Tool setters in press shops lean over the press bed to place inserts and small tools, and hurt their backs. Their plants need a vertical column lifting manipulator. It stands in front of the press, carries a load from a trolley over the bed, and parks out of the way between jobs. The maker will build 20 a year.

It stands on a cast floor plate that comes with it: 2,000 mm front to back, 830 wide and 150 high, with five 22 mm T-slots (DIN 650) at 160 mm pitch. Existing tools bring a 63 mm spigot, an 8 mm dowel 50 mm off centre, and M8 screws in two columns 176 mm apart, three to a column at 56 mm. They need no air or current.

The shop is indoors, with oil mist. The lift may move only while the operator holds a control that travels with the load. It must stay up if power or air fails. Electrics follow EN 60204-1; a cabinet stands nearby.

The maker has general metalworking, fabrication, printing and painting, and the usual suppliers of castings, mouldings, treatments, electronics and catalogue parts.

| Target | Value |
|---|---|
| Payload with tool | 20 kg |
| Reach of tool mount beyond plate's front edge | at least 1,800 mm |
| Lowest tool mount centre, above plate | at most 400 mm |
| Working stroke | at least 750 mm |
| Lift speed | 116 mm/s |
| Lift thrust | 8 kN rated, 12 kN peak |
| Added sag at full reach, under payload | at most 3 mm |
| Steady force at handholds, if led by hand | at most 30 N |
| Stays where left, plate out of level by | 2 mm/m |
| Parked, no tool | at most 2,100 mm wide, behind plate's front edge |
| Height above shop floor | at most 2,150 mm |
| Mass with plate | at most 1,750 kg |
| Supply | 400 V three-phase, 1.4 kW; 24 V; air at 6 bar |

# The design

**A light load, a long way out**

The payload weighs only 200 N, but its lever is long. I put the stand at the back of the floor plate, so the first swing axis, the shoulder, lies 720 mm behind the front edge. The reach then asks for 720 + 1,800 = 2,520 mm of arm.

A single boom of that length parks wider than 2,100 mm. Two links fold. The inner link sets the elbow 1,335 mm along and 170 mm across from the shoulder, and the beam adds 1,385 mm. Stretched, that is 1,346 + 1,385 = 2,731 mm.

The beam folds alongside the link at the same height. Stacked on top, it would raise the tool mount by at least half of each tube, 100 + 70 mm. The lowest position would then be 520 mm instead of 350.

I estimate 128 kg for the link and 56 kg for the beam, to be weighed. With the payload, the stretched arm tilts the shoulder with about 2.5 kN m.

**Power for the lift, hands for the swings**

The setter judges the last centimetres by eye. Servos at both pivots would need guarding, and a power line across the shoulder. Vertical hinges carry no weight in the direction of swing, so the setter leads the arm by a handle or two grips.

A brake keeps it in place. At 2 mm/m, the arm pulls round with 2,500 × 0.002 = 5 N m. Three springs of 185 N press a phenolic ring on the arm. At a mean radius of 48 mm and friction of about 0.33 this gives 9 N m. The shortest lever is 384 mm, from the elbow to the nearer grip, so the hand needs 23 N there.

**Columns sized by sag**

Two 60 mm chromed columns stand 250 mm apart, with 1,345 mm free between foot and head. Straight ahead, the payload's moment on them is 196 N × 2.89 m = 567 N m. With fixed ends, the carriage turns by at most about ML/12EI = 0.00024 rad, or 0.7 mm at the tool. Columns of 40 mm would be five times softer and use up the 3 mm alone. The arm's tubes add about 0.4 mm.

The carriage slides on four greased bronze bushes with 0.10 mm of play, their centres 310 mm apart in height.

**What the screw has to push**

Moving parts and payload weigh 284 kg, or 2.8 kN. With the air off, the overhang loads the upper and lower bush pairs with about 9 kN each. At a friction of 0.1 that costs another 1.8 kN, so the lift needs 4.6 kN of its rated 8.

A 32 × 20 ball screw behind a 4:1 bevel gearbox asks the motor for 8,000 × 0.02 / (2π × 0.85 × 4) = 7.5 N m. That is 1.1 kW at 1,400 rpm, and the speed is 1,400 / 4 × 20 / 60 = 116.7 mm/s. The weight alone brings 2.2 N m back to the motor, against a 16 N m spring brake.

The motor lies on the head. Standing in line with the screw on its 140 mm lantern, even without a gearbox, it would end about 2,250 mm above the floor. Lying down, its terminal box ends at 1,915.

An 80 mm air cylinder at 5.2 bar takes 2.6 kN off the ball nut through a rope. The rope pulls 190 mm behind the screw, which adds 0.5 kN m to the tilt. The bushes then see 5.3 kN each, or 1.1 MPa on 60 × 80 mm. I accept that for a lightly loaded nut.

If the ball nut lost its balls, only the air cylinder would hold the carriage, and with the air off nothing would. So a bronze catch nut sits under the ball nut's flange, on the same six screws. Its two turns of thread run free in the ball groove with 0.5 mm of play. For this the screw's maker sets both nuts on the screw and drills their flanges together. A fall of 0.5 mm under 2.8 kN brings 1.4 J. If only the screw, its bearing and the plates give, at roughly 200 kN/mm, the thread sees about 27 kN; the nut is ordered for 40. The motor's brake keeps the screw from turning under it. A catch with the balls taken out is to be tested on the first machine.

**Pivots that close from outside**

Each pivot has a 60 mm pin of 42CrMo4 that turns with the arm in two 32912 tapered roller bearings. At the shoulder these stand 299 mm apart, so each takes 2,500 / 0.299 = 8.4 kN. Caps and peeled shims set the bearings with the arm in place. A slewing ring would be more compact in height, but needs a wide machined face on both weldments.

**Tubes, plate and one boring after welding**

Twenty machines a year don't pay for casting patterns. Stand, carriage, link and beam are S235 tube and plate, sawn, laser-cut or flame-cut, then MAG welded and stress-relieved. Only then are seats faced and bored. This asks for housings that open outward, and for bores that can be aligned on a plug in the opposite one.

The link is a closed 200 × 150 × 6 tube, because a beam at right angles twists it with about 660 N m: 660,000 / (2 × 194 × 144 × 6) = 2 MPa. The beam is 140 × 140 × 4.

The stand's posts are 160 × 160 × 12 tube at about 90 kg each. Solid posts would add some 480 kg and break the mass limit. Six M20 T-bolts hold the stand down.

Pivot pins, bearing caps and bushes are turned. The lantern is milled from aluminium. The electrical box is folded sheet. Motor, gearbox, screw, bearings, cylinder, buffers, switches and pendant are bought.

**A cord that follows 875 mm**

The pendant's coiled cord has 40 turns of 8 mm, 320 mm closed and four times that extended. A bracket holds its top above the head, so the coil still has about 330 mm at the upper buffer. From the coupler on the link, a straight cable runs along the arm and loops over the elbow's axis, so the swing needs little slack. The two lower switches' cables are clipped to an aluminium rail.

The stop button opens a safety relay. This drops two contactors, which cut both the motor and the brake's coil. The up and down buttons work only while held.

**Building and servicing it**

The lift unit is built from the head down. The screw's upper bearing is pressed on while the lower end is still free to stand on an anvil. The finished unit hangs on two dowels in the stand while its screws are started.

Link and beam slide in between their plates with the friction ring lying on top, each pin drops through, and bearings, brake pins, springs and caps follow from outside. Bearings can be reset and brake springs changed the same way. Grease nipples serve the guides, nut, foot bearing and pivots.

**Check against the brief**

- Payload, 20 kg: the parts worked out here are lightly stressed; load test to be done.
- Reach: met, 2,011 mm beyond the plate, where 1,800 is asked.
- Lowest tool mount: met, 350 mm at the limit switch, below the 400 allowed.
- Stroke: met, 835 mm between switches for a target of 750.
- Speed: met, 116.7 mm/s against 116, at rated motor speed.
- Thrust: 8 kN isn't shown yet, as it takes all of the motor's 7.5 N m at an assumed 85% efficiency. That is to be measured; if more is lost, a more efficient gearbox is needed. The inverter's 12 kN limit is to be tested.
- Sag: about 1.1 mm from columns and tubes; stand and bearings come on top, so to be tested.
- Hand force and staying put: 23 N and 9 N m on paper; both hang on the ring's friction and are to be tested. At the elbow, 30 N leaves 2.5 N m for the drag of seals and bearings.
- Oil mist: open for the swing brakes. Holding 5 N m takes a friction of 5 / (555 × 0.048) = 0.19, and an oil film can bring less. The gap round each ring needs a cover, which isn't in the model yet.
- Parked size: met, 1,905 of 2,100 mm wide, with 250 mm to spare behind the plate's edge.
- Height: met, 1,915 mm under a limit of 2,150.
- Mass: estimated at 1,470 to 1,590 kg; to be weighed.
- Floor plate and tools: met, on the given slots and hole pattern: five 22 mm slots at 160 mm; a 63 mm recess, an 8 mm dowel hole 50 mm off centre and six M8 threads at 176 × 56 mm.
- Supply: rated thrust draws the full 1.4 kW. At full speed, 12 kN would ask 12,000 × 0.1167 / 0.85 = 1,650 W of the motor, so the inverter must be set to slow the lift at peak thrust. The 24 V side draws 1.6 A; air is set to 5.2 bar, below 6 bar.
- Loss of power or air: met by calculation; the brake holds seven times the load.
- Hold-to-run and EN 60204-1: to be tested on the first machine.

Some trade-offs remain. The arm is heavy for its payload, so a quick start takes more than the steady force. The cord reaches 3.9 times its closed length, close to its limit. With a tool on, the setter must unfold the beam before the shoulder passes −90°, or the tool can meet the left post; no stop in the model enforces this, and with the beam folded a tool over about 230 mm long can meet it at −90° already. Since that can trap a hand or knock the load off, a stop that keeps every tool off the post must be added before release. This need is missed. A stop on the shoulder alone would have to stand at about −60° to clear a long tool as wide as the flange. At 1,800 mm of reach the tool mount would then come no further left than about 75 mm from the plate's middle. What has to be worked out is a stop that holds the shoulder until the beam is unfolded, and keeps the beam from folding back until the shoulder has returned, laid out for the longest and widest tool and load that the plant uses.

design.py (build123d, millimetres) builds the pieces and their assembly, and ends with product, the parts list, where each made piece names the folder of its shop programs. Its other words: bodies: what moves as one, the first standing still; joins: how the copies of a body hold; joints: a tree, each at 0 in the pose drawn; stops: copies that meet at the end of a range; couples: gears, screws, belts and cables; springs: their two ends; cables: drawn only; order: each copy with the way it comes from, and how far; show: about six seconds of the product at work; stands: false if it is held, hung or bolted down; mounted: what a wall, door or bench holds; in_place: wound, tied or threaded where it sits; carries: the load of its use; yearly: how many are made in a year; spec: the ratings, loads, sizes and flows of such a product; drives: what moves each axis; tools: tool points with their payload; unit: two parts of one bought reducer or screw. Part 1 of 4:

FILE: design.py
"""Column lifting manipulator: a screw lift on two round columns carries a two-link folding arm that is swung by hand."""

import math
from typing import NamedTuple

from build123d import *


# ---------------------------------------------------------------- sizes
# Heights are measured from the top of the floor plate.

# Floor plate, with DIN 650 T-slots of 22 mm
BED_W, BED_H, BED_SLAB, BED_INSET, BED_WALL = 830, 150, 50, 15, 22
BED_L = 2000
SLOT_PITCH, SLOT_W, SLOT_THROAT, SLOT_FOOT_W, SLOT_FOOT_H = 160, 22, 22, 38, 16

# Stand
STAND_W, STAND_D, STAND_H = 790, 800, 1700
SOLE_T, SOLE_W, SOLE_FRONT, SOLE_BACK = 20, 170, -50, 980
EAR_YS, EAR_W, REAR_BOLT_Y = (230, 570), 90, 880  # T-bolt places
POST, POST_WALL, POST_R = 160, 12, 16
POST_X = (STAND_W - POST) / 2
POST_CAP, POST_CAP_T = 176, 8
POST_L = STAND_H - SOLE_T - POST_CAP_T
SILL_H, SILL_WALL, SILL_R, SILL_CAP_T = 120, 6, 12, 8
SILL_L, CROSS_SILL_L = STAND_D - POST - SILL_CAP_T, STAND_W - 2 * POST
VENT_D = 8
BRACE, BRACE_WALL, BRACE_R, BRACE_LEAN, BRACE_FOOT_Y = 100, 5, 10, 22, 661
BRACE_X = (STAND_W - BRACE) / 2
BRACE_L = (BRACE_FOOT_Y - POST) / math.sin(math.radians(BRACE_LEAN))
TIE_W, TIE_H, TIE_WALL, TIE_R, TIE_Z = 60, 40, 4, 6, 1205
TIE_L = STAND_W - 2 * BRACE
TIE_Y = BRACE_FOOT_Y - (TIE_Z - SOLE_T - SILL_H) * math.tan(math.radians(BRACE_LEAN))
FACE_T, FACE_Z0, FACE_Z1 = 20, 1390, 1690
SEAT_W, SEAT_T, SEAT_DOWEL_X = 116, 10, 290  # machined pads under the cross bars

# Lift unit; its pieces are built round the screw's axis
LIFT_X, LIFT_Y = 52, -120
BAR_T, BAR_SCREW_X, BAR_SCREW_Z = 30, 355, 20
BLOCK_H, BLOCK_HALF, BLOCK_FRONT, BLOCK_R = 80, 190, -90, 12
BLOCK_BACK = -LIFT_Y - SEAT_T - BAR_T
DOWEL_D, DOWEL_L, DOWEL_SLOT_L, DOWEL_SLOT_PLAY = 12, 40, 14, 0.03
BLOCK_SCREW_XS, BLOCK_DOWEL_XS = (-110, -40, 40, 110), (-75, 75)
CORNER_SCREW_X, CORNER_SCREW_L = 165, 180
FOOT_Z, HEAD_Z = 35, 1460
HEAD_LEFT, HEAD_STEP, HEAD_NOSE = -378, -235, -155
COLUMN_D, COLUMN_X, COLUMN_SEAT, COLUMN_PLAY = 60, 125, 45, 0.01  # h6 over the chrome, in H7 seats
COLUMN_EDGE, COLUMN_LEAD = 0.4, 1.5  # the lead-in at each end
COLUMN_Z = FOOT_Z + BLOCK_H - COLUMN_SEAT
COLUMN_L = HEAD_Z + COLUMN_SEAT - COLUMN_Z
SCREW_D, SCREW_LEAD, JOURNAL_D, SCREW_END_D = 32, 20, 25, 20
SCREW_Z0, SCREW_SHOULDER_Z, SCREW_Z1 = 92, 112, 1650  # ends
FOOT_BEARING, FOOT_SEAT_DEPTH, FOOT_SPRING = (25, 52, 15), 26, (42, 51.5, 8)  # 6205-Z, shield upward, on a wave spring
FOOT_GREASE_Y = -15  # where the grease rises under the bearing
THRUST_BEARING, THRUST_SEAT_DEPTH, SCREW_WAY_D = (25, 57, 28), 33, 38  # ZKLN 2557-2RS
THRUST_Z = HEAD_Z + BLOCK_H - THRUST_SEAT_DEPTH
THRUST_CAP_D, THRUST_CAP_H, THRUST_CAP_BORE, THRUST_RELIEF_DEPTH = 136, 31, 45, 3
THRUST_SHIM = (45, 55, 1)  # DIN 988, picked in steps of 0.1 so that the cap clamps the outer ring
THRUST_SPIGOT = THRUST_SEAT_DEPTH - THRUST_BEARING[2] - THRUST_SHIM[2]
GEARBOX, GEARBOX_H, GEARBOX_SCREW, GEARBOX_PILOT, LIFT_RATIO = 140, 120, 41, 60, 4
GEARBOX_Z = HEAD_Z + BLOCK_H + THRUST_CAP_H
MOTOR_AXIS, MOTOR_PILOT, MOTOR_PCD, MOTOR_SHAFT = 90, 95, 115, 24  # IEC 90 B34
MOTOR_FEET, MOTOR_FOOT_T = [(x, y) for x in (-56, -156) for y in (-70, 70)], 10
MOTOR_D, MOTOR_CORE_D, MOTOR_L, COWL_L, MOTOR_GLAND = 175, 150, 385, 135, (-102, -52, 108)
MOTOR_SHIM = (9, 20, 1)  # peeled to fit under each foot
LANTERN_AXIS = MOTOR_AXIS + MOTOR_SHIM[2]
MOTOR_Z = HEAD_Z + BLOCK_H + LANTERN_AXIS
LANTERN_L, LANTERN_W, LANTERN_H, LANTERN_BORE, LANTERN_EDGE = 140, 180, 150, 70, 3
LANTERN_PLAY = 0.4  # round the gearbox's spigot; the jaw coupling takes up half of it
LANTERN_X = -GEARBOX / 2 - LANTERN_L
LANTERN_SCREWS = [(x, y) for x in (20, 120) for y in (-62, 62)]
INPUT_SHAFT, COUPLING_D, COUPLING_L, COUPLING_X, COUPLING_HUB = 19, 55, 78, 20, 30
LIFT_RANGE = (-290, 585)

# Cable balance cylinder, behind the right column; at 5.2 bar it carries the 264 kg of carriage and arm
BALANCE_Y, BALANCE_BORE, BALANCE_CAP, BALANCE_TIE, SHEAVE_D = 70, 80, 95, 36, 80
BARREL_Z0, BARREL_Z1, SHEAVE_Z, PISTON_Z, PISTON_H = 600, 1560, 1635, 1205, 40
BALANCE_SCREWS = [(x, z) for x in (-18, 118) for z in (1595, 1672)]
REGULATOR_AT, REGULATOR_SCREW_X = (-120, 1600), 65

# Carriage
ARM_Z, PLATE_T, FORK_GAP = 620, 45, 10
SHOULDER = (-115, -160)
NOSE_R, BOSS_D, BOSS_H, SLEEVE_D, SLEEVE_FOOT = 100, 125, 42, 95, 12
WELD_PLAY = 0.2
BUSH_D, BUSH_L, BUSH_EDGE, BUSH_FLANGE_D, BUSH_FLANGE_T, WIPER_D, WIPER_L = 70, 80, 1, 74.5, 4, 75, 7
BUSH_PRESS, BUSH_CLOSING = 0.05, 0.04  # the press fit closes the bore by so much
BUSH_PLAY = 0.09  # in the bore, since the columns keep their size for their seats
NUT_D, NUT_L, NUT_FLANGE, NUT_FLANGE_T, NUT_PCD, NUT_WAY_D = 50, 88, 80, 12, 65, 84
CATCH_D, CATCH_L, CATCH_FLANGE_T, CATCH_PLAY, CATCH_NOTCH = 46, 40, 10, 0.5, 18  # the catch nut, under the ball nut's flange
LUG_W, LUG_REACH = 50, BALANCE_Y - LIFT_Y
LUG_T, LUG_STEP = 25, 110  # stepped down to stay under the face plate while the upper buffer gives
FLAG_X, FLAG_Y, FLAG_L, FLAG_W, FLAG_SCREW_Z = 189, 15, 34, 30, 11
UPPER_FLAG_RISE, LOWER_FLAG_RISE, LOWER_FLAG_FOOT = 15, 95, 12  # the limit switches trip 20 mm before the buffers
EYE_AT = (-20, -130)
FIXTURE_D, PLATE_FIXTURE_AT = 8, ((-170, -70), (-58, 45), (58, 45), (45, -90))  # holes for the mill's fixture

# Pivots, alike at shoulder and elbow; heights go outward from the inner face of the plate that holds a bearing
PIN_D, PIN_PLAY, PIN_LEAD, PIN_SHORT = 60, 0.03, 1.5, 0.5
PIVOT_BEARING, PIVOT_SEAL = (60, 85, 17, 14), (70, 85, 8)  # 32912, face to face; DIN 3760
PIVOT_SHIM = (78, 84.5, 1)  # peeled to set the bearings
CAP_D, CAP_T, CAP_EDGE, CAP_SPIGOT, CAP_PCD, CAP_SEAT = 135, 10, 3, 4, 112, 33
CUP_BACK = CAP_SEAT - CAP_SPIGOT - PIVOT_SHIM[2]
CONE_BACK = CUP_BACK - PIVOT_BEARING[2]
COLLAR_D, COLLAR_L = PIVOT_SEAL[0], FORK_GAP + CONE_BACK
# Swing brakes: three springs of 185 N press a ring on the arm, which then takes about 9 N m to turn
FRICTION_RING, RING_POCKET = (COLLAR_D + 1, 120, 8, 0.5), 3
PUSH_D, PUSH_PLAY, PUSH_PCD, BRAKE_SPRING = 10, 0.05, 104, (5.2, 9.8, 20)
PUSH_Z = FRICTION_RING[2] - RING_POCKET - FORK_GAP
PUSH_L = CAP_SEAT - BRAKE_SPRING[2] - PUSH_Z
BUFFER_D, SWING_BUFFER_L, PARK_BUFFER_L = 50, 30, 55

# Inner link; its pieces are built round the shoulder axis, at the arm's middle height
LINK_L, ELBOW_OFFSET = 1335, 170
LINK_H, LINK_W, LINK_WALL, LINK_R, LINK_TAIL, LINK_SHORT = 200, 150, 6, 15, 75, 80
LINK_END = LINK_L - LINK_SHORT
DOUBLER_T, DOUBLER_W, DOUBLER_END = 20, 120, 310
PLATE_IN = LINK_H / 2 + DOUBLER_T + FORK_GAP
PLATE_OUT = PLATE_IN + PLATE_T
SLEEVE_L = SLEEVE_FOOT + 2 * PLATE_OUT + BOSS_H
BULKHEAD_T, BULKHEAD_INSET = 10, 5
REAR_BUFFER_X, STOP_X, STOP_BLOCK = 245, -56, (50, 60, 50)  # the shoulder's buffers meet the guide sleeves
CORD_AT, LINK_CLIP_XS, CABLE_Y = (190, -40), (425, 850), -35
PARK_X, PARK_L, PARK_HIGH, PARK_LOW, PARK_T, PARK_DROP = 610, 195, 375, 300, 20, 15
PARK_SCREWS = [(x, z) for x in (-80, 80) for z in (-65, 65)]
FORK_T, FORK_R, FORK_BACK, FORK_SHORT, FORK_CORNER = 35, 90, -315, 35, 12
FORK_CLIPS = ((-200, 135), (-135, 135))
FORK_FIXTURE_AT = ((-200, 65), (-100, 10), (-45, 160))  # holes for the mill's fixture

# Beam; its pieces are built round the elbow axis
BEAM_ANGLE, BEAM_L, BEAM_TAIL = 188, 1385, 70
BEAM, BEAM_WALL, BEAM_R, BEAM_DOUBLER_END, END_PLATE_T, END_PLATE_H = 140, 4, 10, 180, 12, 176
HUB_D, HUB_H = 90, BEAM + 2 * DOUBLER_T
HUB_BEVEL = 5  # the depth of its seams once they are faced
FLANGE_W, FLANGE_H, FLANGE_T, FLANGE_HOLE_Y, FLANGE_HOLE_Z = 210, 150, 20, 88, 56
FLANGE_PILOT, FLANGE_DOWEL_Y = (63, 6), 50  # a centring recess and one dowel, so that a tool fits one way only
HANDLE_X, HANDLE_SPAN, HANDLE_REACH, HANDLE_D, HANDLE_BEND = 1150, 150, 55, 16, 25
CONSOLE_X, CONSOLE_Y, CONSOLE_W, CONSOLE_H, CONSOLE_FOOT, CONSOLE_T, CONSOLE_BEND = 440, 25, 190, 198, 60, 8, 12
LEG_X, LEG_Y, LEG_D, LEG_H, PAD_T, PAD_W = 75, -40, 30, 42, 12, 50
CONSOLE_Z = BEAM / 2 + PAD_T + LEG_H
GRIP_D, GRIP_SPAN, GRIP_REACH, GRIP_BEND, GRIP_Z = 25, 150, 95, 40, 103
PENDANT, PENDANT_Z, PENDANT_SCREW_Z = (70, 50, 140), 98, 45
P_CLIP_AT, P_CLIP_TURN = (258, 10), -20
# From buffer to buffer. No stop keeps a tool off the left post yet: the beam must be unfolded before the shoulder passes -90, with a tool over 230 long before about -60
SHOULDER_RANGE, ELBOW_RANGE = (-120, 1.8), (-4, 256)

# Switch rail: a 45 x 45 profile with 10 mm slots
RAIL, RAIL_X, RAIL_Z0, RAIL_Z1, RAIL_R = 45, 320, 80, 1535, 3
RAIL_SLOT, RAIL_LIP, RAIL_CHAMBER, RAIL_DEPTH, RAIL_CORE = 10.4, 5, 20, 12.5, 10
RAIL_Y = -SEAT_T - BAR_T - RAIL / 2
SWITCH_ZS, SWITCH_SCREW_Z, RAIL_CLIP_ZS = (1375, 290, 220), 24, (1316, 890, 480)
CLIP, CLIP_WAY = (40, 24, 20), 11

# Cord bracket, on the front of the head; it is built round the head's upper edge
BRACKET_X, BRACKET_W, BRACKET_T, BRACKET_STEP = 125, 20, 12, 2
BRACKET_RISE, BRACKET_LAP, BRACKET_SCREW_ZS = 155, 60, (-15, -45)
BRACKET_END_T, BRACKET_CLIP_Z = BRACKET_T - BRACKET_STEP, BRACKET_RISE - CLIP[0] / 2

# Electrical box; its pieces are built on its back wall, with Z toward the lid
BOX_W, BOX_H, BOX_D, BOX_T, BOX_Y, BOX_Z = 436, 336, 146, 2, 305, 1060
LID_PLAY, LID_FLANGE, SEAL_GAP, SEAL, LID_SCREW = 0.4, 26, 4, (8, 6), (150, 134)
BOX_RAIL_L, BOX_RAIL_W, BOX_RAIL_T, BOX_SCREW = 420, 40, 10, (190, 130)
GLANDS = [(-193, 24), (-163, 24), (-193, 54), (-163, 54), (-133, 54)]
REAR_GLAND_AT = (-112, -50)
DIN_Y, DIN_L, DIN_SCREW_X = 10, 340, 160  # EN 60715 rail 35 x 7.5
SOCKET_AT, SOCKET_WINDOW, SOCKET_SCREW = (-60, 70), (82, 35), (51.5, 16)  # size 16B
BOARD, BOARD_AT, BOARD_HOLE, BOARD_HOLE_D, STANDOFF_H = (110, 70, 1.6), (-80, -105), (50, 30), 3.2, 10
EARTH_AT, LID_EARTH_AT, STAND_EARTH_X = (150, -110), (110, 110), 100

# Fasteners: coarse pitch, clearance hole, counterbore
PITCH = {3: 0.5, 4: 0.7, 5: 0.8, 6: 1, 8: 1.25, 10: 1.5, 12: 1.75, 16: 2, 20: 2.5}
CLEARANCE = {3: 3.4, 4: 4.5, 5: 5.5, 6: 6.6, 8: 9, 10: 11, 12: 13.5, 16: 17.5, 20: 22}
CLINCH = {4: (5.4, 7.9)}  # self-clinching nuts: hole, body
COUNTERBORE = {6: 11, 8: 15, 10: 18, 12: 20, 16: 26}
LEAD_IN, KEYWAY_R = 0.8, 0.5
EDGE_BREAK = 0.5  # on the cut edges that a hand meets

UP, DOWN, LEFT, RIGHT, FRONT, BACK = (0, 0, 1), (0, 0, -1), (-1, 0, 0), (1, 0, 0), (0, -1, 0), (0, 1, 0)
STANDING, HANGING = (Align.CENTER, Align.CENTER, Align.MIN), (Align.CENTER, Align.CENTER, Align.MAX)
BOTH = (-1, 1)


# ---------------------------------------------------------------- features
class Holes(NamedTuple):
    """Like holes that go in from their mouths along one way."""
    kind: str
    mouths: list
    way: tuple
    d: float
    depth: float
    blind: bool = False
    pitch: float = 0
    counterbore: tuple = (0, 0)
    countersink: float = 0


def drilled(d, mouths, way, depth, blind=False):
    return Holes("drilled", mouths, way, d, depth, blind)


def clearance(m, mouths, way, depth, sunk=0):
    return Holes("drilled", mouths, way, CLEARANCE[m], depth, counterbore=(COUNTERBORE[m], sunk) if sunk else (0, 0))


def countersunk(m, mouths, way, depth, sunk=0):
    return Holes("drilled", mouths, way, CLEARANCE[m], depth, countersink=2.24 * m + 2 * sunk)


def tapped(m, mouths, way, depth, blind=True, pitch=0):
    return Holes("tapped", mouths, way, m, depth, blind, pitch or PITCH[m])


def reamed(d, mouths, way, depth, blind=False):
    return Holes("reamed", mouths, way, d, depth, blind, countersink=d + LEAD_IN)


def bored(d, mouths, way, depth, blind=False):
    return Holes("bored", mouths, way, d, depth, blind, countersink=d + 2 * LEAD_IN)


def milled(d, mouths, way, depth, blind=False):
    return Holes("milled", mouths, way, d, depth, blind)


def facing(point, way):
    """A place at point whose -Z runs along way, as the shank of a screw does."""
    return Location(Plane(point, z_dir=-Vector(way)))


def drill(*patterns):
    """Cuts patterns of holes in the piece that is being built."""
    for holes in patterns:
        core, deep = holes.d - holes.pitch, holes.depth + 3 * holes.pitch
        with Locations(*[facing(mouth, holes.way) for mouth in holes.mouths]):
            Cylinder(holes.d / 2, holes.depth, align=HANGING, mode=Mode.SUBTRACT)
            if holes.blind and holes.kind not in ("bored", "milled"):
                Cylinder(core / 2, deep, align=HANGING, mode=Mode.SUBTRACT)
                with Locations((0, 0, -deep)):
                    Cone(0, core / 2, core / 2 / math.tan(math.radians(70)), align=HANGING, mode=Mode.SUBTRACT)
            if holes.counterbore[0]:
                Cylinder(holes.counterbore[0] / 2, holes.counterbore[1], align=HANGING, mode=Mode.SUBTRACT)
            if holes.countersink:
                Cone(holes.d / 2, holes.countersink / 2, (holes.countersink - holes.d) / 2, align=HANGING, mode=Mode.SUBTRACT)


def break_edges(piece, *ways):
    """Chamfers the edges of the outermost faces that look these ways, on the piece that is being built."""
    rims = [edge for way in ways for edge in piece.faces().sort_by(Axis((0, 0, 0), way))[-1].edges()]
    chamfer([edge for edge in piece.edges() if edge in rims], EDGE_BREAK)


def block(xs, ys, zs, mode=Mode.ADD):
    """A box between two values on each axis."""
    with Locations([(sum(xs) / 2, sum(ys) / 2, sum(zs) / 2)]):
        Box(*(abs(b - a) for a, b in (xs, ys, zs)), mode=mode)


def rod(d, start, way, length, mode=Mode.ADD):
    with Locations(facing(start, way)):
        Cylinder(d / 2, length, align=HANGING, mode=mode)


def turn(profile, axis=Axis.Z, mode=Mode.ADD):
    """Revolves a profile of (radius, place along the axis) about Z or X."""
    with BuildSketch(Plane.XZ) as section:
        Polygon(*(profile if axis == Axis.Z else [(x, r) for r, x in profile]), align=None)
    revolve(section.sketch, axis, mode=mode)


def ring_profile(bore, d, length, edge):
    a, b = bore / 2, d / 2
    return [(a + edge, 0), (b - edge, 0), (b, edge), (b, length - edge), (b - edge, length), (a + edge, length), (a, length - edge), (a, edge)]


def circle_of(count, pcd, z=0, start=0, centre=(0, 0)):
    turns = [math.radians(start + k * 360 / count) for k in range(count)]
    return [(centre[0] + pcd / 2 * math.cos(a), centre[1] + pcd / 2 * math.sin(a), z) for a in turns]


def square_of(half, z=0, centre=(0, 0)):
    return [(centre[0] + i * half, centre[1] + j * half, z) for i in BOTH for j in BOTH]


def wrapped(circles):
    """The face inside a band drawn anticlockwise round circles (x, y, r); it passes outside those with r > 0 and inside the others."""
    runs = []
    for (x0, y0, r0), (x1, y1, r1) in zip(circles, circles[1:] + circles[:1]):
        out = math.atan2(y1 - y0, x1 - x0) - math.acos((r0 - r1) / math.hypot(x1 - x0, y1 - y0))
        runs.append((out, (x0 + r0 * math.cos(out), y0 + r0 * math.sin(out)), (x1 + r1 * math.cos(out), y1 + r1 * math.sin(out))))
    with BuildSketch() as shape:
        with BuildLine():
            for (x, y, r), (before, _, arrives), (after, leaves, goes) in zip(circles, runs[-1:] + runs[:-1], runs):
                half = before + ((after - before) % math.tau if r > 0 else -((before - after) % math.tau)) / 2
                ThreePointArc(arrives, (x + r * math.cos(half), y + r * math.sin(half)), leaves)
                Line(leaves, goes)
        make_face()
    return shape.sketch


def tube_section(plane, width, height, wall, radius):
    with BuildSketch(plane) as section:
        RectangleRounded(width, height, radius)
        RectangleRounded(width - 2 * wall, height - 2 * wall, radius - wall, mode=Mode.SUBTRACT)
    return section.sketch


def keyseat(key, shaft_d, z0, z1):
    """A round-ended seat on the +X side of a shaft along Z; a key is width, height and depth in the shaft."""
    width, height, depth = key
    with BuildSketch(Plane((shaft_d / 2 - depth, 0, (z0 + z1) / 2), x_dir=UP, z_dir=RIGHT)) as slot:
        SlotOverall(z1 - z0, width)
    extrude(slot.sketch, height, mode=Mode.SUBTRACT)


def keyway(key, shaft_d, z0, z1):
    """A keyway on the +X side of a bore along Z."""
    with BuildSketch(Plane.XY.offset(z0)) as outline:
        RectangleRounded(shaft_d / 2 + key[1] - key[2] + 0.3, key[0], KEYWAY_R, align=(Align.MIN, Align.CENTER))
    extrude(outline.sketch, z1 - z0, mode=Mode.SUBTRACT)


def bent_channel(plane, width, flange, thickness, length):
    """A sheet with both edges bent up at an inside radius of one thickness, drawn across plane and centred on it."""
    with BuildSketch(plane) as section:
        with Locations((0, flange)):
            RectangleRounded(width, 2 * flange, 2 * thickness)
            RectangleRounded(width - 2 * thickness, 2 * flange - 2 * thickness, thickness, mode=Mode.SUBTRACT)
            Rectangle(2 * width, 2 * flange, align=(Align.CENTER, Align.MIN), mode=Mode.SUBTRACT)
    extrude(section.sketch, length / 2, both=True)


# ---------------------------------------------------------------- stand
SOLE_BOLTS = [(SLOT_PITCH - POST_X, y) for y in EAR_YS] + [(2 * SLOT_PITCH - POST_X, REAR_BOLT_Y)]
SOLE_HOLES = clearance(20, [(*at, SOLE_T) for at in SOLE_BOLTS], DOWN, SOLE_T)
BAR_ZS = (FOOT_Z + BLOCK_H / 2, HEAD_Z + BLOCK_H / 2)


def sole_outline():
    with BuildSketch() as outline:
        with Locations((0, (SOLE_FRONT + SOLE_BACK) / 2)):
            Rectangle(SOLE_W, SOLE_BACK - SOLE_FRONT)
        with Locations([(x - EAR_W / 2, y) for x, y in SOLE_BOLTS[:2]]):
            Rectangle(-SOLE_BOLTS[0][0], EAR_W, align=(Align.MIN, Align.CENTER))
        fillet(outline.vertices(), 15)
    return outline.sketch


def make_sole_plate():
    with BuildPart() as plate:
        extrude(sole_outline(), SOLE_T)
        break_edges(plate, UP, DOWN)
        drill(SOLE_HOLES)
    return plate.part


def post_holes(side):
    mouths = [(side * (BAR_SCREW_X - POST_X), -POST / 2, z - SOLE_T + k * BAR_SCREW_Z) for z in BAR_ZS for k in BOTH]
    dowel = reamed(DOWEL_D, [(side * (SEAT_DOWEL_X - POST_X), -POST / 2, BAR_ZS[0] - SOLE_T)], BACK, POST_WALL)._replace(countersink=0)
    return [tapped(12, mouths, BACK, POST_WALL, blind=False), dowel, drilled(VENT_D, [(0, POST / 2, POST_L - 40)], FRONT, POST_WALL)]


def make_post(side):
    with BuildPart() as post:
        extrude(tube_section(Plane.XY, POST, POST, POST_WALL, POST_R), POST_L)
        drill(*post_holes(side))
    return post.part


def make_left_post():
    return make_post(-1)


def make_right_post():
    return make_post(1)


SEAT_SCREWS = tapped(12, [(BAR_SCREW_X - POST_X, -SEAT_T, k * BAR_SCREW_Z) for k in BOTH], BACK, SEAT_T, blind=False)
SEAT_DOWEL = reamed(DOWEL_D, [(SEAT_DOWEL_X - POST_X, -SEAT_T, 0)], BACK, SEAT_T)


def make_seat(*holes):
    """The four seats are faced in one plane on the welded stand, and their holes cut in one with the posts'."""
    with BuildPart() as seat:
        block((-SEAT_W / 2, SEAT_W / 2), (-SEAT_T, 0), (-BLOCK_H / 2, BLOCK_H / 2))
        drill(*holes)
    return seat.part


def make_lower_seat():
    """The lift unit hangs on its dowel while the screws are started."""
    return make_seat(SEAT_SCREWS, SEAT_DOWEL)


def make_upper_seat():
    return make_seat(SEAT_SCREWS)


def make_post_cap():
    with BuildPart() as cap:
        with BuildSketch():
            RectangleRounded(POST_CAP, POST_CAP, 5)
        extrude(amount=POST_CAP_T)
    return cap.part


SILL_VENT = drilled(VENT_D, [(0, 0, -SILL_H / 2)], UP, SILL_WALL)


def make_sill():
    with BuildPart() as sill:
        extrude(tube_section(Plane.YZ, POST, SILL_H, SILL_WALL, SILL_R), SILL_L / 2, both=True)
    return sill.part


def make_cross_sill():
    with BuildPart() as sill:
        extrude(tube_section(Plane.YZ, POST, SILL_H, SILL_WALL, SILL_R), CROSS_SILL_L / 2, both=True)
        drill(SILL_VENT)
    return sill.part


def make_sill_cap():
    with BuildPart() as cap:
        with BuildSketch():
            RectangleRounded(POST, SILL_H, SILL_R)
            Circle(VENT_D / 2 + 1, mode=Mode.SUBTRACT)
        extrude(amount=SILL_CAP_T)
    return cap.part


BRACE_VENT = drilled(VENT_D, [(0, BRACE / 2, 80)], FRONT, BRACE_WALL)


def make_brace():
    """Along Z; the foot is mitred to stand on the sill, the top to lie on the back of the post."""
    sine, cosine = math.sin(math.radians(BRACE_LEAN)), math.cos(math.radians(BRACE_LEAN))
    with BuildPart() as brace:
        extrude(tube_section(Plane.XY.offset(-BRACE), BRACE, BRACE, BRACE_WALL, BRACE_R), BRACE_L + 3 * BRACE)
        split(bisect_by=Plane((0, 0, 0), z_dir=(0, sine, cosine)))
        split(bisect_by=Plane((0, 0, BRACE_L), z_dir=(0, cosine, -sine)))
        drill(BRACE_VENT)
    return brace.part


TIE_VENT = drilled(VENT_D, [(0, 0, -TIE_H / 2)], UP, TIE_WALL)


def make_tie():
    with BuildPart() as tie:
        extrude(tube_section(Plane.YZ, TIE_W, TIE_H, TIE_WALL, TIE_R), TIE_L / 2, both=True)
        drill(TIE_VENT)
    return tie.part


FACE_MID = (FACE_Z0 + FACE_Z1) / 2
FACE_CYLINDER = tapped(10, [(LIFT_X + x, z - FACE_MID, 0) for x, z in BALANCE_SCREWS], UP, FACE_T, blind=False)
FACE_REGULATOR = tapped(5, [(REGULATOR_AT[0] + k * REGULATOR_SCREW_X, REGULATOR_AT[1] - FACE_MID, 0) for k in BOTH], UP, 12)


def face_outline():
    with BuildSketch() as outline:
        Rectangle(CROSS_SILL_L, FACE_Z1 - FACE_Z0)
    return outline.sketch


def make_face_plate():
    """Lies flat, its back on z = 0."""
    with BuildPart() as plate:
        extrude(face_outline(), FACE_T)
        break_edges(plate, UP, DOWN)
        drill(FACE_CYLINDER, FACE_REGULATOR)
    return plate.part


BOX_RAIL_HOLES = tapped(6, [(x, 0, 0) for x in (-BOX_SCREW[0], STAND_EARTH_X, BOX_SCREW[0])], DOWN, BOX_RAIL_T, blind=False)


def make_box_rail():
    with BuildPart() as rail:
        Box(BOX_RAIL_L, BOX_RAIL_W, BOX_RAIL_T, align=HANGING)
        drill(BOX_RAIL_HOLES)
    return rail.part


# ---------------------------------------------------------------- lift unit
BAR_POST_SCREWS = clearance(12, [(i * BAR_SCREW_X, -BAR_T, k * BAR_SCREW_Z) for i in BOTH for k in BOTH], BACK, BAR_T, sunk=13)
BAR_BLOCK_SCREWS = clearance(16, [(LIFT_X + x, 0, 0) for x in BLOCK_SCREW_XS], FRONT, BAR_T, sunk=17)
BAR_DOWELS = reamed(DOWEL_D, [(LIFT_X + x, -BAR_T, 0) for x in BLOCK_DOWEL_XS], BACK, 22, blind=True)
BAR_SEAT_DOWELS = reamed(DOWEL_D, [(k * SEAT_DOWEL_X, 0, 0) for k in BOTH], FRONT, 20, blind=True)
BAR_DOWEL_HOLES = [pair._replace(mouths=pair.mouths[:1]) for pair in (BAR_DOWELS, BAR_SEAT_DOWELS)]
BAR_CORNER_SCREWS = tapped(12, [(LIFT_X + i * CORNER_SCREW_X, -BAR_T, k * BAR_SCREW_Z) for i in BOTH for k in BOTH], BACK, BAR_T, blind=False)
BAR_RAIL_SCREW = tapped(6, [(RAIL_X, -BAR_T, BAR_SCREW_Z)], BACK, 20)


def dowel_slot(pair, wider=0):
    """The outline of the level slot that takes the second dowel of a pair; its width is held within 0.02."""
    with BuildSketch(Plane(pair.mouths[1], x_dir=RIGHT, z_dir=pair.way)) as outline:
        SlotOverall(DOWEL_SLOT_L + wider, DOWEL_D + DOWEL_SLOT_PLAY + wider)
    return outline.sketch


def make_cross_bar():
    """Of each pair of dowels one stands in a hole and one in a slot, so both bear weight and their distance is free."""
    with BuildPart() as bar:
        block((-STAND_W / 2, STAND_W / 2), (-BAR_T, 0), (-BLOCK_H / 2, BLOCK_H / 2))
        break_edges(bar, FRONT, BACK)
        drill(BAR_POST_SCREWS, BAR_BLOCK_SCREWS, BAR_CORNER_SCREWS, *BAR_DOWEL_HOLES, BAR_RAIL_SCREW)
        for pair in (BAR_DOWELS, BAR_SEAT_DOWELS):
            extrude(dowel_slot(pair), pair.depth, mode=Mode.SUBTRACT)
            extrude(dowel_slot(pair, 2 * EDGE_BREAK), EDGE_BREAK, taper=45, mode=Mode.SUBTRACT)
    return bar.part


def columns_at(z):
    return [(k * COLUMN_X, 0, z) for k in BOTH]


def corner_screws(*sides):
    """Pairs of long screws through the ends of a block, from its front."""
    mouths = [(side * CORNER_SCREW_X, BLOCK_FRONT, BLOCK_H / 2 + k * BAR_SCREW_Z) for side in sides for k in BOTH]
    return clearance(12, mouths, BACK, BLOCK_BACK - BLOCK_FRONT, sunk=13)


FOOT_CORNER_SCREWS, HEAD_CORNER_SCREWS = corner_screws(*BOTH), corner_screws(1)
BLOCK_SCREWS = tapped(16, [(x, BLOCK_BACK, BLOCK_H / 2) for x in BLOCK_SCREW_XS], FRONT, 30)
BLOCK_DOWELS = reamed(DOWEL_D, [(x, BLOCK_BACK, BLOCK_H / 2) for x in BLOCK_DOWEL_XS], FRONT, 22, blind=True)
FOOT_SEATS = bored(COLUMN_D, columns_at(BLOCK_H), DOWN, COLUMN_SEAT, blind=True)
FOOT_COLUMN_SCREWS = clearance(16, columns_at(0), UP, BLOCK_H - COLUMN_SEAT, sunk=17)
FOOT_BEARING_SEAT = bored(FOOT_BEARING[1], [(0, 0, BLOCK_H)], DOWN, FOOT_SEAT_DEPTH, blind=True)
FOOT_NIPPLE = tapped(8, [(0, BLOCK_FRONT, BLOCK_H / 2)], BACK, 8, pitch=1)
FOOT_GREASE_WAY = drilled(7, FOOT_NIPPLE.mouths, BACK, FOOT_GREASE_Y - BLOCK_FRONT + 4, blind=True)
FOOT_GREASE_RISER = drilled(5, [(0, FOOT_GREASE_Y, BLOCK_H - FOOT_SEAT_DEPTH)], DOWN, BLOCK_H / 2 - FOOT_SEAT_DEPTH, blind=True)


def foot_outline(back=BLOCK_BACK):
    with BuildSketch() as outline:
        Polygon((-BLOCK_HALF, BLOCK_FRONT), (BLOCK_HALF, BLOCK_FRONT), (BLOCK_HALF, back), (-BLOCK_HALF, back), align=None)
        fillet(outline.vertices().group_by(Axis.Y)[0], BLOCK_R)
    return outline.sketch


def make_foot():
    with BuildPart() as foot:
        extrude(foot_outline(), BLOCK_H)
        break_edges(foot, UP, DOWN, BACK)
        drill(FOOT_SEATS, FOOT_COLUMN_SCREWS, FOOT_BEARING_SEAT, FOOT_CORNER_SCREWS, BLOCK_SCREWS, BLOCK_DOWELS)
        drill(FOOT_GREASE_WAY, FOOT_NIPPLE, FOOT_GREASE_RISER)
    return foot.part


HEAD_SEATS = bored(COLUMN_D, columns_at(0), UP, COLUMN_SEAT, blind=True)
HEAD_COLUMN_SCREWS = clearance(16, columns_at(BLOCK_H), DOWN, BLOCK_H - COLUMN_SEAT, sunk=17)
HEAD_BEARING_SEAT = bored(THRUST_BEARING[1], [(0, 0, BLOCK_H)], DOWN, THRUST_SEAT_DEPTH, blind=True)
HEAD_RELIEF = milled(THRUST_CAP_BORE, [(0, 0, BLOCK_H - THRUST_SEAT_DEPTH)], DOWN, THRUST_RELIEF_DEPTH, blind=True)  # under the inner ring
HEAD_SCREW_WAY = milled(SCREW_WAY_D, [(0, 0, 0)], UP, BLOCK_H - THRUST_SEAT_DEPTH)
HEAD_GEARBOX_SCREWS = tapped(8, square_of(GEARBOX_SCREW, BLOCK_H), DOWN, 14)
HEAD_LANTERN_SCREWS = tapped(10, [(LANTERN_X + x, y, BLOCK_H) for x, y in LANTERN_SCREWS], DOWN, 18)
HEAD_MOTOR_SCREWS = clearance(8, [(LANTERN_X + x, y, 0) for x, y in MOTOR_FEET], UP, BLOCK_H, sunk=10)  # from below, where a driver reaches them
HEAD_BRACKET_SCREWS = tapped(5, [(BRACKET_X, BLOCK_FRONT, BLOCK_H + z) for z in BRACKET_SCREW_ZS], BACK, 12)


def head_outline(back=BLOCK_BACK):
    with BuildSketch() as outline:
        Polygon((HEAD_LEFT, HEAD_NOSE), (HEAD_STEP, HEAD_NOSE), (HEAD_STEP, BLOCK_FRONT), (BLOCK_HALF, BLOCK_FRONT),
                (BLOCK_HALF, back), (HEAD_LEFT, back), align=None)
        fillet(outline.vertices().filter_by_position(Axis.Y, HEAD_NOSE, BLOCK_FRONT), BLOCK_R)
    return outline.sketch


def make_head():
    with BuildPart() as head:
        extrude(head_outline(), BLOCK_H)
        break_edges(head, UP, DOWN, BACK)
        drill(HEAD_SEATS, HEAD_COLUMN_SCREWS, HEAD_BEARING_SEAT, HEAD_RELIEF, HEAD_SCREW_WAY, HEAD_CORNER_SCREWS, BLOCK_SCREWS, BLOCK_DOWELS)
        drill(HEAD_GEARBOX_SCREWS, HEAD_LANTERN_SCREWS, HEAD_MOTOR_SCREWS, HEAD_BRACKET_SCREWS)
    return head.part


BRACKET_SCREWS = clearance(5, [(0, -BRACKET_END_T, z) for z in BRACKET_SCREW_ZS], BACK, BRACKET_END_T)
BRACKET_CLIP_SCREW = tapped(5, [(0, BRACKET_STEP - BRACKET_END_T, BRACKET_CLIP_Z)], BACK, BRACKET_END_T, blind=False)


def make_cord_bracket():
    """Holds the coiled cord so high that it still hangs free at the top of the lift. One step rests on the head, the other keeps the clip from turning."""
    across, front = (-BRACKET_W / 2, BRACKET_W / 2), -BRACKET_END_T
    with BuildPart() as bracket:
        block(across, (front, BRACKET_STEP), (-BRACKET_LAP, BRACKET_RISE))
        block(across, (0, BRACKET_STEP), (-BRACKET_LAP, 0), Mode.SUBTRACT)
        block(across, (front, front + BRACKET_STEP), (BRACKET_RISE - CLIP[0], BRACKET_RISE), Mode.SUBTRACT)
        drill(BRACKET_SCREWS, BRACKET_CLIP_SCREW)
    return bracket.part


COLUMN_ENDS = [tapped(16, [(0, 0, 0)], UP, 32), tapped(16, [(0, 0, COLUMN_L)], DOWN, 32)]


def make_column():
    """Its seats and its ground end faces set it parallel to the other."""
    r = (COLUMN_D - COLUMN_PLAY) / 2
    with BuildPart() as column:
        turn([(0, 0), (r - COLUMN_EDGE, 0), (r, COLUMN_LEAD), (r, COLUMN_L - COLUMN_LEAD), (r - COLUMN_EDGE, COLUMN_L), (0, COLUMN_L)])
        drill(*COLUMN_ENDS)
    return column.part


THRUST_CAP_SCREWS = clearance(8, square_of(GEARBOX_SCREW, THRUST_CAP_H), DOWN, THRUST_CAP_H)
THRUST_SPIGOT_D, THRUST_RECESS = THRUST_BEARING[1] - 0.05, 5


def make_thrust_cap():
    """Its spigot clamps the outer ring of the screw's bearing through a shim; its recess centres the gearbox."""
    bore, spigot, rim, recess, top = THRUST_CAP_BORE / 2, THRUST_SPIGOT_D / 2, THRUST_CAP_D / 2, GEARBOX_PILOT / 2, THRUST_CAP_H
    with BuildPart() as cap:
        turn([(bore, -THRUST_SPIGOT), (spigot - 0.5, -THRUST_SPIGOT), (spigot, 0.5 - THRUST_SPIGOT), (spigot, 0), (rim - 1, 0), (rim, 1),
              (rim, top - 1), (rim - 1, top), (recess + 0.5, top), (recess, top - 0.5), (recess, top - THRUST_RECESS), (bore, top - THRUST_RECESS)])
        drill(THRUST_CAP_SCREWS)
    return cap.part


MOTOR_BOLTS = [(y, z) for y, z, _ in circle_of(4, MOTOR_PCD, start=45)]
LANTERN_MOTOR_SEAT = bored(MOTOR_PILOT, [(0, 0, LANTERN_AXIS)], RIGHT, 4, blind=True)
LANTERN_WAY = milled(LANTERN_BORE + LANTERN_PLAY, [(0, 0, LANTERN_AXIS)], RIGHT, LANTERN_L)
LANTERN_MOTOR_SCREWS = clearance(8, [(LANTERN_L, y, LANTERN_AXIS + z) for y, z in MOTOR_BOLTS], LEFT, LANTERN_L, sunk=52)
LANTERN_HEAD_SCREWS = clearance(10, [(x, y, LANTERN_H) for x, y in LANTERN_SCREWS], DOWN, LANTERN_H, sunk=55)


def make_lantern():
    """Houses the coupling between motor and gearbox."""
    with BuildPart() as lantern:
        block((0, LANTERN_L), (-LANTERN_W / 2, LANTERN_W / 2), (0, LANTERN_H))
        chamfer(lantern.edges().group_by(Axis.Z)[-1], LANTERN_EDGE)
        chamfer(lantern.edges().filter_by(Axis.Z) + lantern.edges().group_by(Axis.Z)[0], EDGE_BREAK)
        drill(LANTERN_MOTOR_SEAT, LANTERN_WAY, LANTERN_MOTOR_SCREWS, LANTERN_HEAD_SCREWS)
    return lantern.part


# ---------------------------------------------------------------- pivots
class Housing(NamedTuple):
    """What a plate has for a pivot's bearing; it is all cut from the outer face, in the weldment."""
    seat: Holes
    bore: Holes
    screws: Holes


def housing(centre, thickness, way):
    """For an upper plate the way is DOWN, for a lower one UP."""
    outer, seat = (thickness, CAP_SEAT) if way == DOWN else (0, thickness - CAP_SEAT)
    return Housing(milled(CAP_D + 1, [(*centre, outer)], way, thickness - CAP_SEAT, blind=True),
                   bored(PIVOT_BEARING[1], [(*centre, seat)], way, CAP_SEAT),
                   tapped(6, circle_of(6, CAP_PCD, seat, 30, centre), way, 12))


def push_holes(centre, side):
    """Guides of the brake's push pins, in an upper plate whose round end points to +X (1) or -X (-1)."""
    return reamed(PUSH_D, circle_of(3, PUSH_PCD, CAP_SEAT, 90 + 90 * side, centre), DOWN, CAP_SEAT)


def grease_outlet(centre, rim, side):
    """Lets spent grease out above the seal, so that none reaches the brake."""
    return drilled(6, [(centre[0] + side * rim, centre[1], CONE_BACK)], (-side, 0, 0), rim - PIVOT_BEARING[1] / 2 + 1)


def make_ring(bore, d, length, edge, *holes):
    with BuildPart() as ring:
        turn(ring_profile(bore, d, length, edge))
        drill(*holes)
    return ring.part


def pin_half(face):
    return face + CUP_BACK - PIN_SHORT


def make_pin(face):
    """Drops through the arm from above and rests on its collar; face is the height of the upper plate's inner face."""
    r, collar, half, low, high = (PIN_D - PIN_PLAY) / 2, COLLAR_D / 2, pin_half(face), face - FORK_GAP, face + CONE_BACK
    with BuildPart() as pin:
        turn([(0, -half), (r - PIN_LEAD, -half), (r, PIN_LEAD - half), (r, low), (collar - PIN_LEAD, low), (collar, low + PIN_LEAD), (collar, high - 0.5),
              (collar - 0.5, high), (r, high), (r, half - PIN_LEAD), (r - PIN_LEAD, half), (0, half)])
    return pin.part


def make_shoulder_pin():
    return make_pin(PLATE_IN)


def make_elbow_pin():
    return make_pin(LINK_H / 2)


PIVOT_SPACER = (PIN_D, COLLAR_D, COLLAR_L, 1)


def make_pivot_spacer():
    """Carries the arm on the lower bearing."""
    return make_ring(*PIVOT_SPACER)


CAP_SPIGOT_D, CAP_BORE = PIVOT_BEARING[1] - 0.05, PIVOT_SHIM[0]
CAP_SCREWS = countersunk(6, circle_of(6, CAP_PCD, CAP_T, 30), DOWN, CAP_T)
CAP_NIPPLE = tapped(8, [(0, 0, CAP_T)], DOWN, CAP_T, blind=False, pitch=1)


def make_pivot_cap():
    """Its spigot presses a cup through a shim, so the bearings are set from outside, with the arm in place."""
    bore, spigot, rim = CAP_BORE / 2, CAP_SPIGOT_D / 2, CAP_D / 2
    with BuildPart() as cap:
        turn([(0, 0), (bore, 0), (bore, -CAP_SPIGOT), (spigot - 0.5, -CAP_SPIGOT), (spigot, 0.5 - CAP_SPIGOT), (spigot, 0), (rim, 0),
              (rim, CAP_T - CAP_EDGE), (rim - CAP_EDGE, CAP_T), (0, CAP_T)])
        drill(CAP_SCREWS, CAP_NIPPLE)
    return cap.part


RING_POCKETS = milled(PUSH_D, circle_of(3, PUSH_PCD, FRICTION_RING[2], 180), DOWN, RING_POCKET, blind=True)


def make_friction_ring():
    """Keeps the arm where the hand leaves it; the push pins stand in its pockets and stop it from turning."""
    return make_ring(*FRICTION_RING, RING_POCKETS)


def make_push_pin():
    with BuildPart() as pin:
        Cylinder((PUSH_D - PUSH_PLAY) / 2, PUSH_L, align=STANDING)
        chamfer(pin.edges().filter_by(GeomType.CIRCLE), 0.5)
    return pin.part


# ---------------------------------------------------------------- carriage
def carriage_outline(lug):
    with BuildSketch() as outline:
        add(wrapped([(*SHOULDER, NOSE_R), (COLUMN_X, 0, BOSS_D / 2), (-COLUMN_X, 0, BOSS_D / 2)]))
        with Locations((FLAG_X, FLAG_Y)):
            RectangleRounded(40, FLAG_W + 10, 4, align=(Align.MAX, Align.CENTER))
        if lug:
            with Locations((0, LUG_REACH + LUG_W / 2)):
                RectangleRounded(LUG_W, LUG_REACH - 20, 20, align=(Align.CENTER, Align.MAX))
            with Locations((0, BOSS_D / 2)):
                Rectangle(LUG_W, 30)
            fillet([v for v in outline.vertices() if abs(abs(v.X) - LUG_W / 2) + abs(v.Y - BOSS_D / 2) < 0.01], 20)
    return outline.sketch


PLATE_SLEEVE_HOLES = milled(SLEEVE_D + WELD_PLAY, columns_at(PLATE_T), DOWN, PLATE_T)
PLATE_FIXTURE = drilled(FIXTURE_D, [(*at, PLATE_T) for at in PLATE_FIXTURE_AT], DOWN, PLATE_T)
PLATE_FLAG_SCREWS = tapped(6, [(FLAG_X, FLAG_Y, PLATE_T / 2 + k * FLAG_SCREW_Z) for k in BOTH], LEFT, 11)
TOP_HOUSING, BOTTOM_HOUSING = housing(SHOULDER, PLATE_T, DOWN), housing(SHOULDER, PLATE_T, UP)
TOP_PUSH_HOLES, TOP_GREASE_OUTLET = push_holes(SHOULDER, -1), grease_outlet(SHOULDER, NOSE_R, -1)
TOP_NUT_BORE = bored(NUT_D, [(0, 0, PLATE_T)], DOWN, PLATE_T)
TOP_NUT_SCREWS = tapped(8, circle_of(6, NUT_PCD), UP, 16)
TOP_EYE = tapped(12, [(*EYE_AT, PLATE_T)], DOWN, 24)
TOP_ROPE_HOLE = clearance(10, [(0, LUG_REACH, LUG_T)], DOWN, LUG_T)
BOTTOM_NUT_WAY = milled(NUT_WAY_D, [(0, 0, PLATE_T)], DOWN, PLATE_T)


def make_top_plate():
    with BuildPart() as plate:
        extrude(carriage_outline(lug=True), PLATE_T)
        block((-LUG_W, LUG_W), (LUG_STEP, LUG_REACH + LUG_W), (LUG_T, PLATE_T), Mode.SUBTRACT)
        lug = plate.faces().filter_by(Axis.Z).sort_by(Axis.Z)[1]
        chamfer(lug.edges().sort_by(Axis.Y)[1:], EDGE_BREAK)
        break_edges(plate, UP, DOWN)
        drill(PLATE_FIXTURE, PLATE_SLEEVE_HOLES, *TOP_HOUSING, TOP_PUSH_HOLES, TOP_GREASE_OUTLET)
        drill(PLATE_FLAG_SCREWS, TOP_NUT_BORE, TOP_NUT_SCREWS, TOP_EYE, TOP_ROPE_HOLE)
    return plate.part


def make_bottom_plate():
    with BuildPart() as plate:
        extrude(carriage_outline(lug=False), PLATE_T)
        break_edges(plate, UP, DOWN)
        drill(PLATE_FIXTURE, PLATE_SLEEVE_HOLES, *BOTTOM_HOUSING, PLATE_FLAG_SCREWS, BOTTOM_NUT_WAY)
    return plate.part


SLEEVE_RECESS = WIPER_L + BUSH_FLANGE_T
SLEEVE_NIPPLE = tapped(8, [(SLEEVE_D / 2, 0, SLEEVE_L / 2)], LEFT, (SLEEVE_D - BUSH_D) / 2 + 1, blind=False, pitch=1)


def make_guide_sleeve():
    """One bore holds both bushes in line; the room between them is their store of grease."""
    seat, wiper = BUSH_D / 2, WIPER_D / 2
    end = [(seat, SLEEVE_RECESS + LEAD_IN), (seat + LEAD_IN, SLEEVE_RECESS), (wiper, SLEEVE_RECESS), (wiper, LEAD_IN), (wiper + LEAD_IN, 0),
           (SLEEVE_D / 2 - EDGE_BREAK, 0), (SLEEVE_D / 2, EDGE_BREAK)]
    with BuildPart() as sleeve:
        turn(end + [(r, SLEEVE_L - z) for r, z in reversed(end)])
        drill(SLEEVE_NIPPLE)
    return sleeve.part


BOSS_RING = (SLEEVE_D + WELD_PLAY, BOSS_D, BOSS_H, 2)
CONSOLE_LEG = (CLEARANCE[10], LEG_D, LEG_H, 1)


def make_boss_ring():
    return make_ring(*BOSS_RING)


def make_guide_bush():
    """Its bore is drawn as it is after pressing; the loose bush is ground wider by what the press fit closes it."""
    bore, seat, flange, edge = (COLUMN_D + BUSH_PLAY) / 2, (BUSH_D + BUSH_PRESS) / 2, BUSH_FLANGE_D / 2, BUSH_EDGE
    with BuildPart() as bush:
        turn([(bore + edge, 0), (flange, 0), (flange, BUSH_FLANGE_T), (seat, BUSH_FLANGE_T), (seat, BUSH_L - edge), (seat - edge, BUSH_L),
              (bore + edge, BUSH_L), (bore, BUSH_L - edge), (bore, edge)])
    return bush.part


UPPER_FLAG_SCREWS = clearance(6, [(FLAG_L, 0, k * FLAG_SCREW_Z) for k in BOTH], LEFT, FLAG_L, sunk=FLAG_L - LOWER_FLAG_FOOT)

LOWER_FLAG_SCREWS = clearance(6, [(LOWER_FLAG_FOOT, 0, k * FLAG_SCREW_Z) for k in BOTH], LEFT, LOWER_FLAG_FOOT)


def make_upper_flag():
    with BuildPart() as flag:
        block((0, FLAG_L), (-FLAG_W / 2, FLAG_W / 2), (-PLATE_T / 2, PLATE_T / 2 + UPPER_FLAG_RISE))
        drill(UPPER_FLAG_SCREWS)
    return flag.part


def make_lower_flag():
    """Its foot stays out of the switches' range; the bar above it covers both switches down to the buffer."""
    with BuildPart() as flag:
        block((0, LOWER_FLAG_FOOT), (-FLAG_W / 2, FLAG_W / 2), (-PLATE_T / 2, PLATE_T / 2))
        block((0, FLAG_L), (-FLAG_W / 2, FLAG_W / 2), (PLATE_T / 2, PLATE_T / 2 + LOWER_FLAG_RISE))
        drill(LOWER_FLAG_SCREWS)
    return flag.part


# ---------------------------------------------------------------- inner link
LINK_CLIP_SCREWS = tapped(5, [(x, CABLE_Y + CLIP_WAY, LINK_H / 2) for x in LINK_CLIP_XS], DOWN, LINK_WALL, blind=False)
LINK_BUFFER_HOLE = tapped(8, [(REAR_BUFFER_X, LINK_W / 2, 0)], FRONT, LINK_WALL, blind=False)
LINK_HOLES = [
    *(milled(PIN_D + 3, [(0, 0, k * LINK_H / 2)], (0, 0, -k), LINK_WALL) for k in BOTH),
    drilled(18, [(*CORD_AT, LINK_H / 2)], DOWN, LINK_WALL),
]
LINK_THREADS = [tapped(6, [(PARK_X + x, -LINK_W / 2, z) for x, z in PARK_SCREWS], BACK, LINK_WALL, blind=False), LINK_CLIP_SCREWS, LINK_BUFFER_HOLE]


def make_link_tube():
    with BuildPart() as tube:
        extrude(tube_section(Plane.YZ.offset(-LINK_TAIL), LINK_W, LINK_H, LINK_WALL, LINK_R), LINK_TAIL + LINK_END)
        break_edges(tube, LEFT, RIGHT)
        drill(*LINK_HOLES, *LINK_THREADS)
    return tube.part


BULKHEAD_HOLE = tapped(8, [(0, 0, BULKHEAD_T)], DOWN, BULKHEAD_T, blind=False)


def make_bulkhead():
    """Welded into each end of the link, to keep its section square under torsion; the far one carries the elbow's buffer."""
    with BuildPart() as plate:
        with BuildSketch():
            RectangleRounded(LINK_W - 2 * (LINK_WALL + WELD_PLAY), LINK_H - 2 * (LINK_WALL + WELD_PLAY), LINK_R - LINK_WALL)
        extrude(amount=BULKHEAD_T)
        drill(BULKHEAD_HOLE)
    return plate.part


STOP_BUFFER_HOLE = tapped(8, [(0, -STOP_BLOCK[1] / 2, 0)], RIGHT, 20)


def make_stop_block():
    """Welded to the link's front wall; its buffer ends the outward swing."""
    with BuildPart() as stop:
        Box(*STOP_BLOCK, align=(Align.MIN, Align.MAX, Align.CENTER))
        drill(STOP_BUFFER_HOLE)
    return stop.part


def doubler_outline(x0, x1):
    with BuildSketch() as outline:
        with Locations(((x0 + x1) / 2, 0)):
            Rectangle(x1 - x0, DOUBLER_W)
        fillet(outline.vertices().group_by(Axis.X)[-1], 8)
    return outline.sketch


DOUBLER_BORE = bored(PIN_D, [(0, 0, DOUBLER_T)], DOWN, DOUBLER_T)
DOUBLER_CORD_HOLE = tapped(16, [(*CORD_AT, DOUBLER_T)], DOWN, DOUBLER_T, blind=False, pitch=1.5)


def make_link_doubler(*holes):
    with BuildPart() as doubler:
        extrude(doubler_outline(-LINK_TAIL, DOUBLER_END), DOUBLER_T)
        break_edges(doubler, UP)
        drill(*holes)
    return doubler.part


def make_upper_doubler():
    return make_link_doubler(DOUBLER_BORE, DOUBLER_CORD_HOLE)


def make_lower_doubler():
    return make_link_doubler(DOUBLER_BORE)


PARK_SUNK = 1
PARK_PLATE_SCREWS = countersunk(6, [(x, z, PARK_T) for x, z in PARK_SCREWS], DOWN, PARK_T, PARK_SUNK)
PARK_BUFFER_HOLE = tapped(8, [(0, 0, PARK_T)], DOWN, PARK_T, blind=False)


def parking_outline():
    with BuildSketch() as outline:
        with Locations((0, -PARK_DROP)):
            Polygon((-PARK_L / 2, -PARK_HIGH / 2), (PARK_L / 2, -PARK_LOW / 2), (PARK_L / 2, PARK_LOW / 2), (-PARK_L / 2, PARK_HIGH / 2), align=None)
        fillet(outline.vertices(), 6)
    return outline.sketch


def make_parking_plate():
    with BuildPart() as plate:
        extrude(parking_outline(), PARK_T)
        break_edges(plate, UP, DOWN)
        drill(PARK_PLATE_SCREWS, PARK_BUFFER_HOLE)
    return plate.part


# ---------------------------------------------------------------- elbow
def fork_outline():
    near, far, r = ELBOW_OFFSET - LINK_W / 2 + FORK_CORNER, ELBOW_OFFSET + LINK_W / 2 - FORK_CORNER, FORK_CORNER
    return wrapped([(0, 0, FORK_R), (-FORK_SHORT - r, far, r), (FORK_BACK + r, far, r), (FORK_BACK + r, near, r)])


UPPER_HOUSING, LOWER_HOUSING = housing((0, 0), FORK_T, DOWN), housing((0, 0), FORK_T, UP)
FORK_PUSH_HOLES, FORK_GREASE_OUTLET = push_holes((0, 0), 1), grease_outlet((0, 0), FORK_R, 1)
FORK_FIXTURE = drilled(FIXTURE_D, [(*at, FORK_T) for at in FORK_FIXTURE_AT], DOWN, FORK_T)
FORK_CLIP_SCREWS = tapped(5, [(x, y + CLIP_WAY, FORK_T) for x, y in FORK_CLIPS], DOWN, 12)


def make_fork(*holes):
    with BuildPart() as fork:
        extrude(fork_outline(), FORK_T)
        break_edges(fork, UP, DOWN)
        drill(FORK_FIXTURE, *holes)
    return fork.part


def make_upper_fork():
    return make_fork(*UPPER_HOUSING, FORK_PUSH_HOLES, FORK_GREASE_OUTLET, FORK_CLIP_SCREWS)


def make_lower_fork():
    return make_fork(*LOWER_HOUSING)


# ---------------------------------------------------------------- beam
BEAM_X0, BEAM_X1 = END_PLATE_T - BEAM_TAIL, BEAM_L - FLANGE_T
HANDLE_XS = [HANDLE_X + k * HANDLE_SPAN / 2 for k in BOTH]
BEAM_HANDLE_SCREWS = clearance(8, [(x, BEAM / 2, 0) for x in HANDLE_XS], FRONT, BEAM_WALL)
BEAM_DRIVER_HOLES = drilled(16, [(x, -BEAM / 2, 0) for x in HANDLE_XS], BACK, BEAM_WALL)
BEAM_CLIP_SCREW = tapped(4, [(*P_CLIP_AT, BEAM / 2)], DOWN, BEAM_WALL, blind=False)
BEAM_HUB_HOLES = [milled(HUB_D + 1, [(0, 0, k * BEAM / 2)], (0, 0, -k), BEAM_WALL) for k in BOTH]


def make_beam_tube():
    with BuildPart() as tube:
        extrude(tube_section(Plane.YZ.offset(BEAM_X0), BEAM, BEAM, BEAM_WALL, BEAM_R), BEAM_X1 - BEAM_X0)
        drill(*BEAM_HUB_HOLES, BEAM_HANDLE_SCREWS, BEAM_DRIVER_HOLES, BEAM_CLIP_SCREW)
    return tube.part


def make_beam_doubler():
    with BuildPart() as doubler:
        extrude(doubler_outline(BEAM_X0, BEAM_DOUBLER_END), DOUBLER_T)
        break_edges(doubler, UP)
        drill(milled(HUB_D + WELD_PLAY, [(0, 0, DOUBLER_T)], DOWN, DOUBLER_T))
    return doubler.part


HUB_BORE = bored(PIN_D, [(0, 0, HUB_H / 2)], DOWN, HUB_H)


def make_beam_hub():
    """Both ends are bevelled for the seams to the doublers, which are welded full and faced flush."""
    with BuildPart() as hub:
        Cylinder(HUB_D / 2, HUB_H)
        chamfer(hub.edges().filter_by(GeomType.CIRCLE), HUB_BEVEL)  # the beads are left out
        drill(HUB_BORE)
    return hub.part


def make_end_plate():
    with BuildPart() as plate:
        with BuildSketch():
            RectangleRounded(BEAM, END_PLATE_H, BEAM_R)
        extrude(amount=END_PLATE_T)
    return plate.part


FLANGE_SCREWS = tapped(8, [(i * FLANGE_HOLE_Y, k * FLANGE_HOLE_Z, FLANGE_T) for i in BOTH for k in (-1, 0, 1)], DOWN, FLANGE_T, blind=False)
FLANGE_RECESS = bored(FLANGE_PILOT[0], [(0, 0, FLANGE_T)], DOWN, FLANGE_PILOT[1], blind=True)
FLANGE_DOWEL = reamed(8, [(FLANGE_DOWEL_Y, 0, FLANGE_T)], DOWN, FLANGE_T)


def flange_outline():
    with BuildSketch() as outline:
        RectangleRounded(FLANGE_W, FLANGE_H, 5)
    return outline.sketch


def make_tool_flange():
    """Takes a fork, hook or tongs, which need no air or current."""
    with BuildPart() as flange:
        extrude(flange_outline(), FLANGE_T)
        break_edges(flange, UP, DOWN)
        drill(FLANGE_SCREWS, FLANGE_RECESS, FLANGE_DOWEL)
    return flange.part
